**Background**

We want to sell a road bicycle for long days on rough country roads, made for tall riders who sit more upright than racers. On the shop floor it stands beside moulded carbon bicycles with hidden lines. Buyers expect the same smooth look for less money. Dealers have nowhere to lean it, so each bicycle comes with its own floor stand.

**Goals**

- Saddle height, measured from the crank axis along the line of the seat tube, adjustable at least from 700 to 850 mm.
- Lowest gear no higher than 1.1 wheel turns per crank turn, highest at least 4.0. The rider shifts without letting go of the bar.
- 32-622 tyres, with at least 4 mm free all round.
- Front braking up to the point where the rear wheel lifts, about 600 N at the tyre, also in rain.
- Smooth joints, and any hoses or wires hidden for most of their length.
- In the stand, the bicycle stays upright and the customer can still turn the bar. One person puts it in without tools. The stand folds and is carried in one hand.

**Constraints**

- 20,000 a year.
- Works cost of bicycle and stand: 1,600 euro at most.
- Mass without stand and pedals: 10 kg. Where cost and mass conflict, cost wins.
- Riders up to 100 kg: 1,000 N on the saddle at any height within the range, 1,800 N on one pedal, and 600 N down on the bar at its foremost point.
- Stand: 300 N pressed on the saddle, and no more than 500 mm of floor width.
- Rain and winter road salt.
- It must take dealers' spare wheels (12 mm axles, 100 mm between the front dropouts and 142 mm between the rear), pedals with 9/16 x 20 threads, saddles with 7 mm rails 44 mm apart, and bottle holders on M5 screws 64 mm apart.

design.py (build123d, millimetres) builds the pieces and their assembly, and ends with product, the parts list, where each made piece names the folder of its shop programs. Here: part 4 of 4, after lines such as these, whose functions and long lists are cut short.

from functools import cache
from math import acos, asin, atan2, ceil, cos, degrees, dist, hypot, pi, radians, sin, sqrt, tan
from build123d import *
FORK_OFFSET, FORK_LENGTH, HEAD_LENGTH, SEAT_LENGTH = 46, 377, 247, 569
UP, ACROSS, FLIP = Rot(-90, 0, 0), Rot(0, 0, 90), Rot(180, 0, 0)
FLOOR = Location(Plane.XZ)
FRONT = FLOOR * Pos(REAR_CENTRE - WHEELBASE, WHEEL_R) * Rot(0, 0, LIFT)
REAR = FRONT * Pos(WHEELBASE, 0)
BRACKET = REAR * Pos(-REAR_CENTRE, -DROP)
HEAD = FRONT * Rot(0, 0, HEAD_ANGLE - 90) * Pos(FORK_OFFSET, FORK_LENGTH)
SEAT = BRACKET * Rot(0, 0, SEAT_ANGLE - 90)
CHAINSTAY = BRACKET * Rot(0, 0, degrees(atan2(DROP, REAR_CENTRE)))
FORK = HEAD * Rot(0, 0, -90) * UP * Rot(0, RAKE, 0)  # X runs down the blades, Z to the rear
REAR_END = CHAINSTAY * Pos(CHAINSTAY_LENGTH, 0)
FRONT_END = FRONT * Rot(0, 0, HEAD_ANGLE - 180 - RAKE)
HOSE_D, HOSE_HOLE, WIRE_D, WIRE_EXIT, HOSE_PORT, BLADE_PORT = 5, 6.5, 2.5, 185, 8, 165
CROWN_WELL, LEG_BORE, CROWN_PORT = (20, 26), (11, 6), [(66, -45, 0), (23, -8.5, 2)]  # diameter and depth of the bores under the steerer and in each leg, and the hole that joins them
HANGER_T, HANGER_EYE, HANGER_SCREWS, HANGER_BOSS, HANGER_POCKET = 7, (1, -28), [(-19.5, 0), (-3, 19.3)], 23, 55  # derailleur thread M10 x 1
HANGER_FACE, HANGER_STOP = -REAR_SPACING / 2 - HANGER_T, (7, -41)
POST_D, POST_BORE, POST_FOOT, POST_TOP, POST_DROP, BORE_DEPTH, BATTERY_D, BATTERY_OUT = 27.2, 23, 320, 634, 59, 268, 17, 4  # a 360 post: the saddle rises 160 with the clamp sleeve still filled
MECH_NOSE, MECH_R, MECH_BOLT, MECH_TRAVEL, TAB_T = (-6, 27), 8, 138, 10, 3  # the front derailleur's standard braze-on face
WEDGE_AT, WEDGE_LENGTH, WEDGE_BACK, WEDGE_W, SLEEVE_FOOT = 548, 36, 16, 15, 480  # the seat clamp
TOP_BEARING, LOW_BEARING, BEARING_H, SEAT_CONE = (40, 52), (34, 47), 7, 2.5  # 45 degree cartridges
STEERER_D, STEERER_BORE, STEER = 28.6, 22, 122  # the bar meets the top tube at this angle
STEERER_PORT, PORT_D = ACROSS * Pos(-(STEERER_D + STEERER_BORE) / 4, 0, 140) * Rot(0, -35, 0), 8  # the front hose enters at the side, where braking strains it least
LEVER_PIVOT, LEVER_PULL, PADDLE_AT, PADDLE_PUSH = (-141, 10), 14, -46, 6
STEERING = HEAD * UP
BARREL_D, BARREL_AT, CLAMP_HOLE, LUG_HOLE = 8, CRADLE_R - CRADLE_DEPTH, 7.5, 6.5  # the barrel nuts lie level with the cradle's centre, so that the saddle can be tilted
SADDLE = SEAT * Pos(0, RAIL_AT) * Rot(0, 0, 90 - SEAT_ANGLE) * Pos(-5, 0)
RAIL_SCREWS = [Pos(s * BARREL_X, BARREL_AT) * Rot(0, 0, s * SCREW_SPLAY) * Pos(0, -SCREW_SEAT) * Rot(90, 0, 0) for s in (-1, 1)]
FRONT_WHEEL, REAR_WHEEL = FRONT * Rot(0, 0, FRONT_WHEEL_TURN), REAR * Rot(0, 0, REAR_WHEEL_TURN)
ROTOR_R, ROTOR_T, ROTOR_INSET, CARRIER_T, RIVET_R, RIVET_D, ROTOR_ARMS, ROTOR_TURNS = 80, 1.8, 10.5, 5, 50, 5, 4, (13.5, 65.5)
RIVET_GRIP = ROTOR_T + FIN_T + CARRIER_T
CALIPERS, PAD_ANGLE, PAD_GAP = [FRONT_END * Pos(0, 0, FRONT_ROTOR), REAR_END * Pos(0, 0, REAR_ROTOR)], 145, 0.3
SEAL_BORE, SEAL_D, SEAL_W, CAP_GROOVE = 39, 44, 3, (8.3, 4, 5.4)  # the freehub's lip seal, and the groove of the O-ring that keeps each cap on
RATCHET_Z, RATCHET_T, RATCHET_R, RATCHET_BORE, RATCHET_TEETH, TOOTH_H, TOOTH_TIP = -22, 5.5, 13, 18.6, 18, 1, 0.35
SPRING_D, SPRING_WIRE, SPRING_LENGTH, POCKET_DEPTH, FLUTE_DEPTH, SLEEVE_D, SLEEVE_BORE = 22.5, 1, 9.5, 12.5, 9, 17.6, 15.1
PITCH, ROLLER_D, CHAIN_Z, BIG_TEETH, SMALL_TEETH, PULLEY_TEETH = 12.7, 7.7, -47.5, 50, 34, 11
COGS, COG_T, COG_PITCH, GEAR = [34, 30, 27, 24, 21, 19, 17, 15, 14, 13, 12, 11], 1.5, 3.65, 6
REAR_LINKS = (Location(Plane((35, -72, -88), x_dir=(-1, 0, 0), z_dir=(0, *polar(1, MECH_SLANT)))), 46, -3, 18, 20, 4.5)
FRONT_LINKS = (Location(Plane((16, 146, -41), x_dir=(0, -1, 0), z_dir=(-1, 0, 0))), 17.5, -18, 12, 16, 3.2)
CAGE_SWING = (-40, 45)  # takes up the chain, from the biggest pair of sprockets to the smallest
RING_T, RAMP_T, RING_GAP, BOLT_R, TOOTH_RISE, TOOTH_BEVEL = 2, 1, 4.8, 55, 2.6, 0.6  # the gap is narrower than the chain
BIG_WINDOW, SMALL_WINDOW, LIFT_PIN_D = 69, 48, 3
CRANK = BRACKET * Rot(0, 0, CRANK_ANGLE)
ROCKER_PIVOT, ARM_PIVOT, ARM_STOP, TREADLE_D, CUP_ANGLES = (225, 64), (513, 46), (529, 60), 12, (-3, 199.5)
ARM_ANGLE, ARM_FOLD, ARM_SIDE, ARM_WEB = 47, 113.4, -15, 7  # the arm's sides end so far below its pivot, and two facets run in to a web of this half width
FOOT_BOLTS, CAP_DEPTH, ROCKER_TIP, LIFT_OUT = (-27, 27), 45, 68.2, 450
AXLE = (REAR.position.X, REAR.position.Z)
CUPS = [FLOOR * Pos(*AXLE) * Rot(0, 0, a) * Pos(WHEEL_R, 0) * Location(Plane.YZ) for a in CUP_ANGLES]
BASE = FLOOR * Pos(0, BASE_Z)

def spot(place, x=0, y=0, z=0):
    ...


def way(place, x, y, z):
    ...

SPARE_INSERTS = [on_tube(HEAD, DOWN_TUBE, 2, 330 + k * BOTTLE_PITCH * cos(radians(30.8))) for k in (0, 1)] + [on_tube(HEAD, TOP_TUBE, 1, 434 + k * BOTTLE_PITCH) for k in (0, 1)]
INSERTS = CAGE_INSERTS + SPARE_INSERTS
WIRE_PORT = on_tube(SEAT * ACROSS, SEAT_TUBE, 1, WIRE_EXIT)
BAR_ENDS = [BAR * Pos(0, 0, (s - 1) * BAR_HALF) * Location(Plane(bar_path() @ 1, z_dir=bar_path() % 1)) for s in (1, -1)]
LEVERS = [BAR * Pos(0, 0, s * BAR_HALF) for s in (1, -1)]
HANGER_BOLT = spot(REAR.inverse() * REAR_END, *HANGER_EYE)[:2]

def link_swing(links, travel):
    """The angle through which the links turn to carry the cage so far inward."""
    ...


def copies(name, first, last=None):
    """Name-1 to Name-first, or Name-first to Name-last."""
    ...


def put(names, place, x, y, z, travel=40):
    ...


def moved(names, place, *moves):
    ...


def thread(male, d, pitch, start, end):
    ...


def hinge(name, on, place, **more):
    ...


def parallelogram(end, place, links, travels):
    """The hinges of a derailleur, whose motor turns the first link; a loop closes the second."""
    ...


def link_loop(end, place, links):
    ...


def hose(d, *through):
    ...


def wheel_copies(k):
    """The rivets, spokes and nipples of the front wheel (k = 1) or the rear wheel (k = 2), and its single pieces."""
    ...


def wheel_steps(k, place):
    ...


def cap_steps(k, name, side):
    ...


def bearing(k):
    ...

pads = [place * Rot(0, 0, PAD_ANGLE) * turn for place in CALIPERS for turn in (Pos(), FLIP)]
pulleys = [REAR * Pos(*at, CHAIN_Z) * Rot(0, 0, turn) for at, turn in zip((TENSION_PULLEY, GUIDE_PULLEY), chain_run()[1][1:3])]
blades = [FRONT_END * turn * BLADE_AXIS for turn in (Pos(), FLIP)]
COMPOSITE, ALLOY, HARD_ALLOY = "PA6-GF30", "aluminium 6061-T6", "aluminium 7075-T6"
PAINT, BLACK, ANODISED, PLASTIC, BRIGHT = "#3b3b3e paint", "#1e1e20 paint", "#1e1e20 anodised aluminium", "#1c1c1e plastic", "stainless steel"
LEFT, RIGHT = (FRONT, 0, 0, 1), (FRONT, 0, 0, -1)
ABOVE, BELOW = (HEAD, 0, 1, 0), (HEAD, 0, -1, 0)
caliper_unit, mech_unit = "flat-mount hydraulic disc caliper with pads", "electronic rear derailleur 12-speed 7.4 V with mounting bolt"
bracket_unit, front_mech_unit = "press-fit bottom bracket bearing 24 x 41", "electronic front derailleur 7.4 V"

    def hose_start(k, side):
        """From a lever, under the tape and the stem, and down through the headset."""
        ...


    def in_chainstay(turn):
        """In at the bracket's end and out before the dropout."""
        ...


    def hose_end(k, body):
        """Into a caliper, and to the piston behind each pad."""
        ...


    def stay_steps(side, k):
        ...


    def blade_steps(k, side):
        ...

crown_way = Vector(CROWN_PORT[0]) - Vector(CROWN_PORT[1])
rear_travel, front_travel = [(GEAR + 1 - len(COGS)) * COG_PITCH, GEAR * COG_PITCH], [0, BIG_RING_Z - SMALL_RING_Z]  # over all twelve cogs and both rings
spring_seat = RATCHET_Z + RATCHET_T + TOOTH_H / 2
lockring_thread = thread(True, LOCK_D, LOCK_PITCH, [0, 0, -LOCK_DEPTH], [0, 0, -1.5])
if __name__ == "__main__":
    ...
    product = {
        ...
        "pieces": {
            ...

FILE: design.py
            "Brake pad": {"bought": caliper_unit, "finish": BLACK, "grams": 9},
            "Rear derailleur": {"bought": mech_unit, "finish": BLACK, "grams": 125, "threads": [thread(True, 10, 1, [*HANGER_BOLT, HANGER_FACE], [*HANGER_BOLT, HANGER_FACE + HANGER_T])]},
            **{name: {"bought": unit, "finish": finish, "grams": grams} for name, unit, finish, grams in (
                ("Rear link", mech_unit, "#343236 paint", 18), ("Rear knuckle", mech_unit, PLASTIC, 42), ("Rear cage", mech_unit, BLACK, 42), ("Front link", front_mech_unit, BLACK, 5), ("Front cage", front_mech_unit, "#8c8c90 paint", 25))},
            "Pulley": {"bought": mech_unit, "finish": PLASTIC, "grams": 8},
            "Front derailleur": {"bought": front_mech_unit, "finish": BLACK, "grams": 70, "threads": [thread(False, 5, 0.8, *[[MECH_NOSE[0] + x, MECH_BOLT, -MECH_NOSE[1]] for x in (-MECH_R, 4)])]},
            "Battery": {"bought": "sealed shifting battery 7.4 V 500 mAh IPX7 with protection and thermistor", "finish": PLASTIC, "grams": 55},
            "Chain": {"bought": "bicycle chain 12-speed 1/2 x 11/128", "finish": BRIGHT, "grams": 252},
            "Cassette": {"bought": "cassette 12-speed 11-34", "finish": BRIGHT, "grams": 345},
            "Cassette lockring": {"bought": "HG lockring for an 11-tooth cog", "material": HARD_ALLOY, "finish": ANODISED, "grams": 6, "threads": [lockring_thread]},
            "Freehub seal": {"bought": f"lip seal {SEAL_BORE} x {SEAL_D} x {SEAL_W}", "material": "rubber NBR", "finish": "black rubber"}, "Cap ring": {"bought": "ORING 15x1", "material": "rubber NBR"},
            "Crown race": {"bought": "split crown race 34, 45 degrees", "finish": "steel", "grams": 5},
            "Barrel nut": {"bought": "stainless barrel nut M5, 8 x 14", "finish": "blackened steel", "grams": 4, "threads": [thread(False, 5, 0.8, [0, 0, -BARREL_D / 2], [0, 0, BARREL_D / 2])]},
            "Steerer pin": {"bought": "ISO2338 4x32"}, "Wedge pin": {"bought": "ISO2338 3x8"}, "Lifting pin": {"bought": f"RIVET {LIFT_PIN_D}x{RING_T}"},
            "Bracket cup": {"bought": bracket_unit, "finish": PLASTIC, "grams": 22}, "Bracket race": {"bought": bracket_unit, "finish": "steel", "grams": 8},
            **{f"{name} bearing {side}": {"bought": f"angular contact headset bearing {bore} x {d} x {BEARING_H}", "finish": "steel"} for name, (bore, d) in (("Top", TOP_BEARING), ("Lower", LOW_BEARING)) for side in ("inner", "outer")},
            "Hub bearing outer": {"bought": "BEARING 6802"}, "Hub bearing inner": {"bought": "BEARING 6802"},
            "Expander": {"bought": "steerer expander plug 22 mm", "finish": "aluminium", "grams": 30, "threads": [thread(False, 6, 1, [0, 0, 0.8], [0, 0, -35])]},
            "Hose grommet": {"bought": "rubber sleeve 5 x 8 x 15", "material": "rubber EPDM", "finish": "black rubber"},
            "Wire grommet": {"bought": "rubber wire grommet 2.5 for a 6 hole", "material": "rubber EPDM", "finish": "black rubber"},
            # Black zinc plated, with a dry threadlocker patch
            **{name: {"bought": size, "finish": "#262628 zinc steel"} for name, size in (
                ("Pinch screw", "ISO4762 M5x16"), ("Face screw", "ISO4762 M5x20"), ("Crank screw", "ISO4762 M5x20"), ("Rail screw", "ISO4762 M5x35"), ("Derailleur screw", "ISO4762 M5x12"), ("Top bolt", "ISO10642 M6x25"),
                ("Front caliper screw", "ISO4762 M5x12"), ("Rear caliper screw", "ISO4762 M5x25"), ("Hanger screw", "ISO7380 M4x16"), ("Blanking screw", "ISO7380 M5x8"), ("Mount screw", "ISO7380 M5x10"), ("Ring screw", "ISO7380 M6x20"), ("Wedge screw", "ISO4026 M6x8"))},
            "Long bolt": {"bought": "ISO7380 M6x16", "finish": "zinc steel"}, "Short bolt": {"bought": "ISO7380 M6x12", "finish": "zinc steel"},
            "Stand nut": {"bought": "ISO7040 M6"}, "Stand washer": {"bought": "ISO7089 M6"}, "Rivet": {"bought": f"RIVET {RIVET_D}x{RIVET_GRIP:g}"},
        },
        "bodies": {
            "stand": [],
            "rocker": [*copies("Rocker plate", 2), "Treadle-1", "Front cup-1", *copies("Short bolt", 3, 4), *copies("Stand nut", 9, 10)],
            "arm": ["Stand arm-1", "Wheel cup-1", *copies("Short bolt", 2), *copies("Stand nut", 7, 8)],
            "frame": [*[f"{name}-1" for name in ("Frame left", "Frame right", "Seatstay left", "Seatstay right", "Dropout left", "Dropout right", "Hanger", "Bracket shell", "Bottle cage", "Wire grommet", "Top cup", "Lower cup", "Top bearing outer", "Lower bearing outer",
                                                 "Seat wedge", "Clamp sleeve", "Wedge pin", "Wedge screw", "Derailleur tab", "Derailleur screw", "Rear axle", "Short sleeve", "Long sleeve", "Drive cap", "Rear thru axle", "Rear caliper", "Chain", "Rear derailleur", "Front derailleur")],
                      *[c for name in ("Chainstay", "Hanger screw", "Rear caliper screw", "Bracket cup", "Mount screw") for c in copies(name, 2)], *copies("Frame insert", len(INSERTS)), *copies("Blanking screw", 4),
                      *copies("Hub bearing inner", 3, 7), "End cap-3", *copies("Cap ring", 3, 4), "Seat collar-1"],
            "seat": [*[f"{name}-1" for name in ("Seatpost", "Battery", "Battery sleeve", "Rail cradle", "Rail clamp", "Saddle")], *copies("Rail screw", 2), *copies("Barrel nut", 2)],
            "steering": [*[f"{name}-1" for name in ("Fork crown", "Fork end left", "Fork end right", "Steerer", "Steerer pin", "Crown race", "Hose grommet", "Top bearing inner", "Lower bearing inner", "Compression ring", "Headset cover", "Hose guide", "Stem",
                                                    "Expander", "Top cap", "Top bolt", "Faceplate", "Handlebar", "Tape left", "Tape right", "Front axle", "Front thru axle", "Front caliper")],
                         *[c for name in ("Blade outer", "Blade inner", "Pinch screw", "Bar plug", "Lever body", "Hub bearing inner", "End cap", "Cap ring", "Front caliper screw") for c in copies(name, 2)], *copies("Spacer", 4), *copies("Face screw", 4)],
            "front wheel": ["Front hub-1", *copies("Hub bearing outer", 2), *sum(wheel_copies(1), [])],
            "freehub": ["Freehub body-1", "Cassette-1", "Cassette lockring-1", "Ratchet ring-2", *copies("Hub bearing outer", 3, 5)],
            "rear wheel": ["Rear hub-1", "Freehub seal-1", "Ratchet spring-1", *copies("Hub bearing outer", 6, 7), *sum(wheel_copies(2), [])],
            "ratchet": ["Ratchet ring-1"],
            "cranks": ["Spindle-1", "Crank left-1", "Crank right-1", "Big chainring-1", "Small chainring-1", *copies("Crank bolt", 2), *copies("Crank screw", 2), *copies("Bracket race", 2), *copies("Ring spacer", 4), *copies("Ring screw", 4), *copies("Lifting pin", 4)],
            **{f"lever {k}": [f"Lever blade-{k}"] for k in (1, 2)},
            **{f"{end} paddle {k}": [f"{end.title()} paddle-{k}"] for end in ("front", "rear") for k in (1, 2)},
            **{f"{end} {name}": [f"{end.title()} link-{k}"] for end in ("front", "rear") for k, name in ((1, "shift"), (2, "link"))},
            "front knuckle": ["Front cage-1"], "rear knuckle": ["Rear knuckle-1"], "rear cage": ["Rear cage-1"],
            **{f"pad {k}": [f"Brake pad-{k}"] for k in (1, 2, 3, 4)},
            **{f"pulley {k}": [f"Pulley-{k}"] for k in (1, 2)},
        },
        "joins": [
            ["Frame left-1", "Frame right-1", "weld"], ["Derailleur tab-1", "Frame right-1", "weld"], *[[c, "Bracket shell-1", "weld"] for c in copies("Chainstay", 2)],
            *[[f"Frame {side}-1", c, "weld"] for side in ("left", "right") for c in ("Bracket shell-1", *copies("Frame insert", len(INSERTS)))],
            *[[stay, f"{name} {side}-1", "weld"] for k, side in ((1, "left"), (2, "right")) for stay in (f"Chainstay-{k}", f"Seatstay {side}-1") for name in ("Frame", "Dropout")],
            *[[f"Blade {half}-{k}", c, "weld"] for k, side in ((1, "left"), (2, "right")) for half in ("outer", "inner") for c in ("Fork crown-1", f"Fork end {side}-1")],
            *[[f"Blade outer-{k}", f"Blade inner-{k}", "weld"] for k in (1, 2)],
            *[[f"Frame {side}-1", c, "glue"] for side in ("left", "right") for c in ("Lower cup-1", "Top cup-1", "Clamp sleeve-1")],  # epoxy, on a mandrel that holds the cups in line
            ["Steerer-1", "Fork crown-1", "glue"], ["Steerer pin-1", "Fork crown-1", "press"], ["Wedge pin-1", "Clamp sleeve-1", "press"], ["Freehub seal-1", "Rear hub-1", "press"],
            ["Wire grommet-1", "Frame left-1", "press"], ["Hose grommet-1", "Steerer-1", "press"], ["Seat collar-1", "Clamp sleeve-1", "rests"],
            ["Ratchet ring-2", "Freehub body-1", "glue"],  # retaining compound; its lugs carry the torque
            ["Stem-1", "Steerer-1", "clamp"], ["Handlebar-1", "Stem-1", "clamp"], ["Expander-1", "Steerer-1", "clamp"], ["Crank left-1", "Spindle-1", "clamp"],
            *[[c, "Handlebar-1", how] for k, side in ((1, "left"), (2, "right")) for c, how in ((f"Lever body-{k}", "clamp"), (f"Tape {side}-1", "glue"), (f"Bar plug-{k}", "press"))],
            ["Battery-1", "Battery sleeve-1", "press"], ["Battery sleeve-1", "Seatpost-1", "press"],
            *[[f"Hub bearing outer-{k + 1}", hub, "press"] for k, hub in enumerate(["Front hub-1"] * 2 + ["Freehub body-1"] * 3 + ["Rear hub-1"] * 2)],
            *[[f"Bracket cup-{k}", "Bracket shell-1", "press"] for k in (1, 2)], ["Crank right-1", "Spindle-1", "press"],
            *[[f"{name}-{k}", f"Rim-{k}", how] for k in (1, 2) for name, how in (("Rim tape", "glue"), ("Tyre", "press"))],  # air pressure seats and seals the beads
            *[[f"Foot cap-{k}", f"Foot-{(k + 1) // 2}", "press"] for k in (1, 2, 3, 4)],
        ],
        "joints": [
            {"name": "lift out", "type": "slide", "on": "stand", "moves": "frame", "at": spot(BASE, AXLE[0]), "axis": [0, 0, 1], "range": [0, LIFT_OUT], "loose": True},  # in use it is rolled out over the rocker
            hinge("rocker", "stand", FLOOR * Pos(ROCKER_PIVOT), range=[0, ROCKER_TIP], holds_by="load"),  # the tyre holds it up; empty, it tips to the floor
            hinge("arm", "stand", FLOOR * Pos(ARM_PIVOT), range=[0, ARM_FOLD], holds_by="hand", after={"lift out": LIFT_OUT, "rocker": ROCKER_TIP}),  # it leans on its stops, and folds forward for carrying
            {"name": "seat", "type": "slide", "on": "frame", "moves": "seat", "at": spot(SEAT, y=WEDGE_AT), "axis": way(SEAT, 0, 1, 0), "range": [-POST_DROP, SEAT_LENGTH - POST_FOOT],
             "comes_out": True, "holds_by": ["Seat wedge-1", "Seatpost-1"]},  # 6 Nm on grip paste; the saddle's tilt and reach, set by the rail screws, are no joints
            hinge("steering", "frame", STEERING, range=[-STEER, STEER], holds_by="hand"),
            hinge("front wheel", "steering", FRONT), hinge("cranks", "frame", BRACKET), hinge("freehub", "frame", REAR),
            hinge("rear wheel", "freehub", REAR),  # it overruns the freehub when the rider coasts
            {"name": "ratchet", "type": "slide", "on": "rear wheel", "moves": "ratchet", "at": spot(REAR, z=RATCHET_Z), "axis": way(*LEFT), "range": [0, TOOTH_H]},
            *[hinge(f"lever {k + 1}", "steering", place * Pos(LEVER_PIVOT), range=[0, LEVER_PULL], holds_by="hand") for k, place in enumerate(LEVERS)],  # a spring inside returns each
            *[{"name": f"pad {k + 1}", "type": "slide", "on": "steering" if k < 2 else "frame", "moves": f"pad {k + 1}", "at": spot(place, 72), "axis": way(place, 0, 0, -1), "range": [0, PAD_GAP]} for k, place in enumerate(pads)],
            *[hinge(f"{end} paddle {k + 1}", f"lever {k + 1}", place * Pos(-137, PADDLE_AT) * Rot(0, 90 - 180 * k, 0), range=[0, PADDLE_PUSH], holds_by="hand") for end in ("front", "rear") for k, place in enumerate(LEVERS)],
            *parallelogram("front", SEAT, FRONT_LINKS, front_travel), *parallelogram("rear", REAR, REAR_LINKS, rear_travel),
            hinge("rear cage", "rear knuckle", pulleys[1], range=CAGE_SWING, holds_by="load"),  # its spring pulls against the chain
            *[hinge(f"pulley {k + 1}", "rear cage", place) for k, place in enumerate(pulleys)],
        ],
        "stops": [{"joint": "seat", "at": -POST_DROP, "between": ["Seatpost-1", "Seat collar-1"]},
                  {"joint": "arm", "at": 0, "between": ["Stand arm-1", "Pivot bush-5"]}, {"joint": "arm", "at": ARM_FOLD, "between": ["Stand arm-1", "Rocker plate-1"]},
                  *[{"joint": f"pad {k}", "at": PAD_GAP, "between": [f"Brake pad-{k}", f"Rotor-{(k + 1) // 2}"]} for k in (1, 2, 3, 4)]],
        "loops": [link_loop("front", SEAT, FRONT_LINKS), link_loop("rear", REAR, REAR_LINKS)],
        "couples": [
            {"follows": "freehub", "drive": "cranks", "between": ["Cassette-1", "Big chainring-1"], "belt": "Chain-1", "ratio": BIG_TEETH / COGS[GEAR]},
            *[{"follows": f"pulley {k}", "drive": "cranks", "between": [f"Pulley-{k}", "Big chainring-1"], "belt": "Chain-1", "crossed": k == 2} for k in (1, 2)],
            *[{"follows": f"pad {k}", "drive": f"lever {(k + 1) // 2}", "ratio": PAD_GAP / LEVER_PULL, "cable": True} for k in (1, 2, 3, 4)],
        ],
        "followers": [{"joint": "ratchet", "between": ["Ratchet ring-1", "Ratchet ring-2"], "toward": -1}],

        "springs": [{"copy": "Ratchet spring-1", "from": ["ratchet", spot(REAR, z=spring_seat)], "to": ["rear wheel", spot(REAR, z=spring_seat + SPRING_LENGTH)]}],
        "cables": [
            hose(HOSE_D, *hose_start(1, 1), ("steering", STEERING, (-16, -10, 190), (0.2, -0.3, -1)), ("steering", STEERING, (-5, -19.5, 160), (0.3, 0, -1)), *[("steering", STEERING * STEERER_PORT, (0, 0, z), (0, 0, -1)) for z in (6, -6)],
                 ("steering", STEERING, (0, 0, 100), (0, 0, -1)), ("steering", STEERING, (0, 4, -8), (0, 0, -1)),
                 *[("steering", FORK, Vector(CROWN_PORT[1]) + crown_way * s, crown_way) for s in (0, 0.45)], *[("steering", blades[0], (x, 0, 0), (1, 0, 0)) for x in (20, BLADE_PORT - 25)],
                 ("steering", blades[0], (BLADE_PORT, 0, -7.3), (0.7, 0, -1)), ("steering", blades[0], (BLADE_PORT + 14, 6, -14), (1, 0.7, 0)), *hose_end(0, "steering")),
            hose(HOSE_D, *hose_start(2, -1), ("frame", HEAD, (0, 190, -19.5), (0.5, -1, 0)), ("frame", HEAD, (27, 130, -10), (0.3, -1, 0.2)), ("frame", HEAD, (50, 65, -3), (0.7, -1, 0.1)), ("frame", HEAD, (110, 12, 0), (1, -0.6, 0)),
                 ("frame", HEAD, (502, -214, 0), (1, -0.5, 0)), ("frame", CHAINSTAY, (-12, 32, 1), (1, -0.1, 0)), ("frame", CHAINSTAY, (8, 29, 1), (1, -0.4, 0)), ("frame", CHAINSTAY, (24, 16, 1), (1, -1.1, 0)), *in_chainstay(Pos()), *hose_end(1, "frame")),
            hose(WIRE_D, ("seat", SEAT, (3, POST_FOOT - BATTERY_OUT, 0), (0, -1, 0)), ("frame", SEAT, (4, WIRE_EXIT + 20, 0), (0, -1, 0)), ("frame", WIRE_PORT, (0, 0, -4), (0, 0, 1)), ("frame", WIRE_PORT, (0, 0, 2), (0, 0, 1)),
                 ("frame", SEAT, (22, 171, -28), (0, -1, -0.5))),
            hose(WIRE_D, ("seat", SEAT, (-3, POST_FOOT - BATTERY_OUT, 0), (0, -1, 0)), ("frame", SEAT, (0, 70, -3), (0, -1, 0)), ("frame", CHAINSTAY, (22, 19, -3), (0.6, -1, 0)), *in_chainstay(FLIP),
                 ("frame", REAR_END, (-100, -17, -74), (1, -0.1, -0.2)), ("frame", REAR, (-3, -28, -84), (1, 0, 0))),
        ],
        "order": [
            put("Frame right-1", *RIGHT, 100), put("Bracket shell-1", *LEFT, 120), put("Frame left-1", *LEFT, 100), *stay_steps("left", 1), *stay_steps("right", 2),
            *[put(f"Frame insert-{k + 1}", place, 0, 0, 1, 15) for k, place in enumerate(INSERTS)], put("Derailleur tab-1", SEAT, -1, 0, -1.5), put("Lower cup-1", *BELOW), put("Top cup-1", *ABOVE),
            {"group": "sleeve", "steps": [put("Clamp sleeve-1", SEAT, 0, 1, 0), put("Wedge pin-1", SEAT, 1, 0, 0, 15)]}, put("@sleeve", SEAT, 0, 1, 0, 100), put("Seat wedge-1", SEAT, 0, 1, 0, 50),
            *[put(f"Blanking screw-{k + 1}", place, 0, 0, 1, 15) for k, place in enumerate(SPARE_INSERTS)],
            put("Wire grommet-1", WIRE_PORT, 0, 0, 1, 15), put("Hanger-1", *LEFT), put(copies("Hanger screw", 2), *RIGHT),
            put(["Bracket cup-1", "Bracket race-1"], *LEFT), put(["Bracket cup-2", "Bracket race-2"], *RIGHT),
            {"group": "chainset", "steps": [put("Crank right-1", *RIGHT), put("Spindle-1", *LEFT), put("Crank bolt-2", *RIGHT),
                                            put("Big chainring-1", *LEFT, 140), put(copies("Lifting pin", 4), *LEFT), put(copies("Ring spacer", 4), *LEFT), put("Small chainring-1", *LEFT, 140), put(copies("Ring screw", 4), *LEFT)]},
            put("@chainset", *RIGHT, 130), put("Crank left-1", *LEFT), put("Crank bolt-1", *LEFT), put("Crank screw-1", CRANK, 0, 1, 0, 25), put("Crank screw-2", CRANK, 0, -1, 0, 25),
            {"group": "fork", "steps": [put("Fork crown-1", *ABOVE), *blade_steps(1, "left"), *blade_steps(2, "right"),
                                        put("Steerer-1", *ABOVE, 100), put("Steerer pin-1", *LEFT), put("Crown race-1", *ABOVE, 350), put(["Lower bearing outer-1", "Lower bearing inner-1"], *ABOVE, 350), put("Hose grommet-1", STEERING * STEERER_PORT, 0, 0, 1)]},
            put("@fork", *BELOW, 350), put(["Top bearing outer-1", "Top bearing inner-1"], *ABOVE, 110),
            *[put(c, *ABOVE, 110) for c in ("Compression ring-1", "Headset cover-1", *copies("Spacer", 4), "Hose guide-1", "Stem-1", "Expander-1", "Top cap-1", "Top bolt-1")], put(copies("Pinch screw", 2), *LEFT),
            {"group": "bar", "steps": [put("Handlebar-1", *ABOVE), *[{"put": [f"{name}-{k}" for name in ("Lever body", "Lever blade", "Front paddle", "Rear paddle")], "along": "Handlebar-1"} for k in (1, 2)],
                                       {"put": ["Tape left-1", "Tape right-1"], "in_place": "wound"}, put(copies("Bar plug", 2), BAR_ENDS[0], 0, 0, 1)]},
            put("@bar", HEAD, -1, 0, 0), put("Faceplate-1", HEAD, -1, 0, 0), put(copies("Face screw", 4), HEAD, -1, 0, 0),
            {"group": "seat", "steps": [put("Seatpost-1", SEAT, 0, 1, 0), *[put(c, SEAT, 0, -1, 0, 200) for c in ("Battery sleeve-1", "Battery-1")], put("Rail cradle-1", SADDLE, 0, 1, 0),
                                        {"group": "saddle", "steps": [put("Saddle-1", SADDLE, 0, 1, 0), moved("Rail clamp-1", SADDLE, (0, 1.4, 0), (-19, 1.2, 38), (0, 0, 70)),
                                                                      moved("Barrel nut-2", SADDLE, (0, 4, 0), (-46, 0, 0), (0, 0, 90)), moved("Barrel nut-1", SADDLE, (0, 4, 0), (-14, 0, 0), (0, 0, 90))]},
                                        put("@saddle", SADDLE, 0, 1, 0), *[put(f"Rail screw-{k + 1}", SADDLE * place, 0, 0, 1) for k, place in enumerate(RAIL_SCREWS)]]},
            put("Seat collar-1", SEAT, 0, 1, 0), put("@seat", SEAT, 0, 1, 0, 280), put("Wedge screw-1", SEAT, 1, 0, 0, 15),
            {"group": "front", "steps": [put("Front hub-1", *LEFT), put(bearing(1), *RIGHT), put("Front axle-1", *LEFT, 90), put(bearing(2), *LEFT), *wheel_steps(1, FRONT_WHEEL), *cap_steps(1, "End cap-1", LEFT), *cap_steps(2, "End cap-2", RIGHT)]},
            put("@front", FRONT_END, 1, 0, 0, 100), put("Front thru axle-1", *LEFT, 140),
            {"group": "rear", "steps": [
                put("Rear hub-1", *LEFT), put(bearing(6), *RIGHT), put("Rear axle-1", *LEFT, 140), put(bearing(7), *LEFT), *wheel_steps(2, REAR_WHEEL),
                *[put(c, *RIGHT, 70) for c in ("Freehub seal-1", "Long sleeve-1", "Ratchet spring-1", "Ratchet ring-1")],
                {"group": "freehub", "steps": [put("Freehub body-1", *RIGHT), put(bearing(4), *LEFT), put(bearing(5), *LEFT), put("Ratchet ring-2", *LEFT), put("Short sleeve-1", *RIGHT), put(bearing(3), *RIGHT)]},
                put("@freehub", *RIGHT, 50), put("Cassette-1", *RIGHT, 50), put("Cassette lockring-1", *RIGHT), *cap_steps(3, "End cap-3", LEFT), *cap_steps(4, "Drive cap-1", RIGHT)]},
            put("@rear", REAR, 1, -1, 0, 150), put("Rear thru axle-1", *LEFT, 180),
            put(["Front caliper-1", *copies("Brake pad", 2)], FRONT_END, -1, 1, 0, 45), put(copies("Front caliper screw", 2), FRONT_END, 0, 1, 0),
            put(["Rear caliper-1", *copies("Brake pad", 3, 4)], REAR_END, -1, 1, 0, 45), put(copies("Rear caliper screw", 2), REAR_END, 0, -1, 0),
            put(["Rear derailleur-1", *copies("Rear link", 2), "Rear knuckle-1", "Rear cage-1", *copies("Pulley", 2)], *RIGHT, 70),
            moved(["Front derailleur-1", *copies("Front link", 2), "Front cage-1"], SEAT, (5, 4, 0), (0, 20, 0), (0, 0, -80)), put("Derailleur screw-1", SEAT, -1, 0, 0, 15), {"put": ["Chain-1"], "in_place": "threaded"},
            put("Bottle cage-1", SEAT, -1, 0, 0, 20), moved(copies("Mount screw", 2), SEAT, (-30, 0, 0), (0, 150, 0)),
            {"group": "stand", "steps": [
                put("Stand base-1", FLOOR, 0, 1, 0), put(copies("Foot", 2), FLOOR, 0, -1, 0), put(["Foot cap-1", "Foot cap-3"], *LEFT, 60), put(["Foot cap-2", "Foot cap-4"], *RIGHT, 60),
                put(copies("Short bolt", 5, 8), FLOOR, 0, -1, 0), put(copies("Stand nut", 11, 14), FLOOR, 0, 1, 0),
                {"group": "rocker", "steps": [put("Rocker plate-1", *LEFT), put("Treadle-1", *RIGHT), put("Rocker plate-2", *RIGHT), put("Pivot bush-1", *LEFT), put("Pivot bush-2", *RIGHT)]},
                {"group": "arm", "steps": [put("Stand arm-1", *LEFT), put(["Pivot bush-3", "Pivot bush-5"], *LEFT), put(["Pivot bush-4", "Pivot bush-6"], *RIGHT)]},
                put("@rocker", FLOOR, 0, 1, 0, 60), put("@arm", FLOOR, 0, 1, 0, 60), put(["Wheel cup-1", "Front cup-1"], FLOOR, 0, 1, 0, 80),
                put(copies("Stand washer", 12), FLOOR, -1, 1, 0, 30), put(copies("Stand nut", 6), FLOOR, 0, 1, 0, 70), *[put(copies("Stand nut", 7 + 2 * k, 8 + 2 * k), place, 0, 0, -1) for k, place in enumerate(CUPS)],
                *[put((copies("Long bolt", 6) + copies("Short bolt", 4))[k::2], *side) for k, side in enumerate((LEFT, RIGHT))]]},
            put("@stand", FLOOR, 0, -1, 0, 350),
        ],
        "show": [{"move": {"lift out": 20}, "seconds": 0.3}, {"move": {"cranks": 540}, "seconds": 2, "steady": True},
                 {"move": {"rear paddle 2": PADDLE_PUSH, "rear shift": link_swing(REAR_LINKS, COG_PITCH)}, "seconds": 0.4}, {"move": {"rear paddle 2": 0, "rear shift": 0}, "seconds": 0.4},
                 {"move": {"rear wheel": 360}, "seconds": 0.7, "steady": True}, {"move": {"lever 1": LEVER_PULL, "lever 2": LEVER_PULL}, "seconds": 0.4},
                 {"move": {"lever 1": 0, "lever 2": 0, "steering": 40}, "seconds": 0.8}, {"move": {"steering": -40}, "seconds": 0.9}, {"move": {"steering": 0, "lift out": 0}, "seconds": 0.6}],
        "carries": [{"on": ["Saddle-1"], "newtons": 1000}],
        "spec": {"loads": [{"joint": "cranks", "newton_metres": 315}, {"on": "Handlebar-1", "newtons": 600}],
                 "work": [{"drive": f"lever {k}", "by": "hand", "out": f"pad {2 * k}", "travel": PAD_GAP, "newtons": 3500} for k in (1, 2)]},
    }
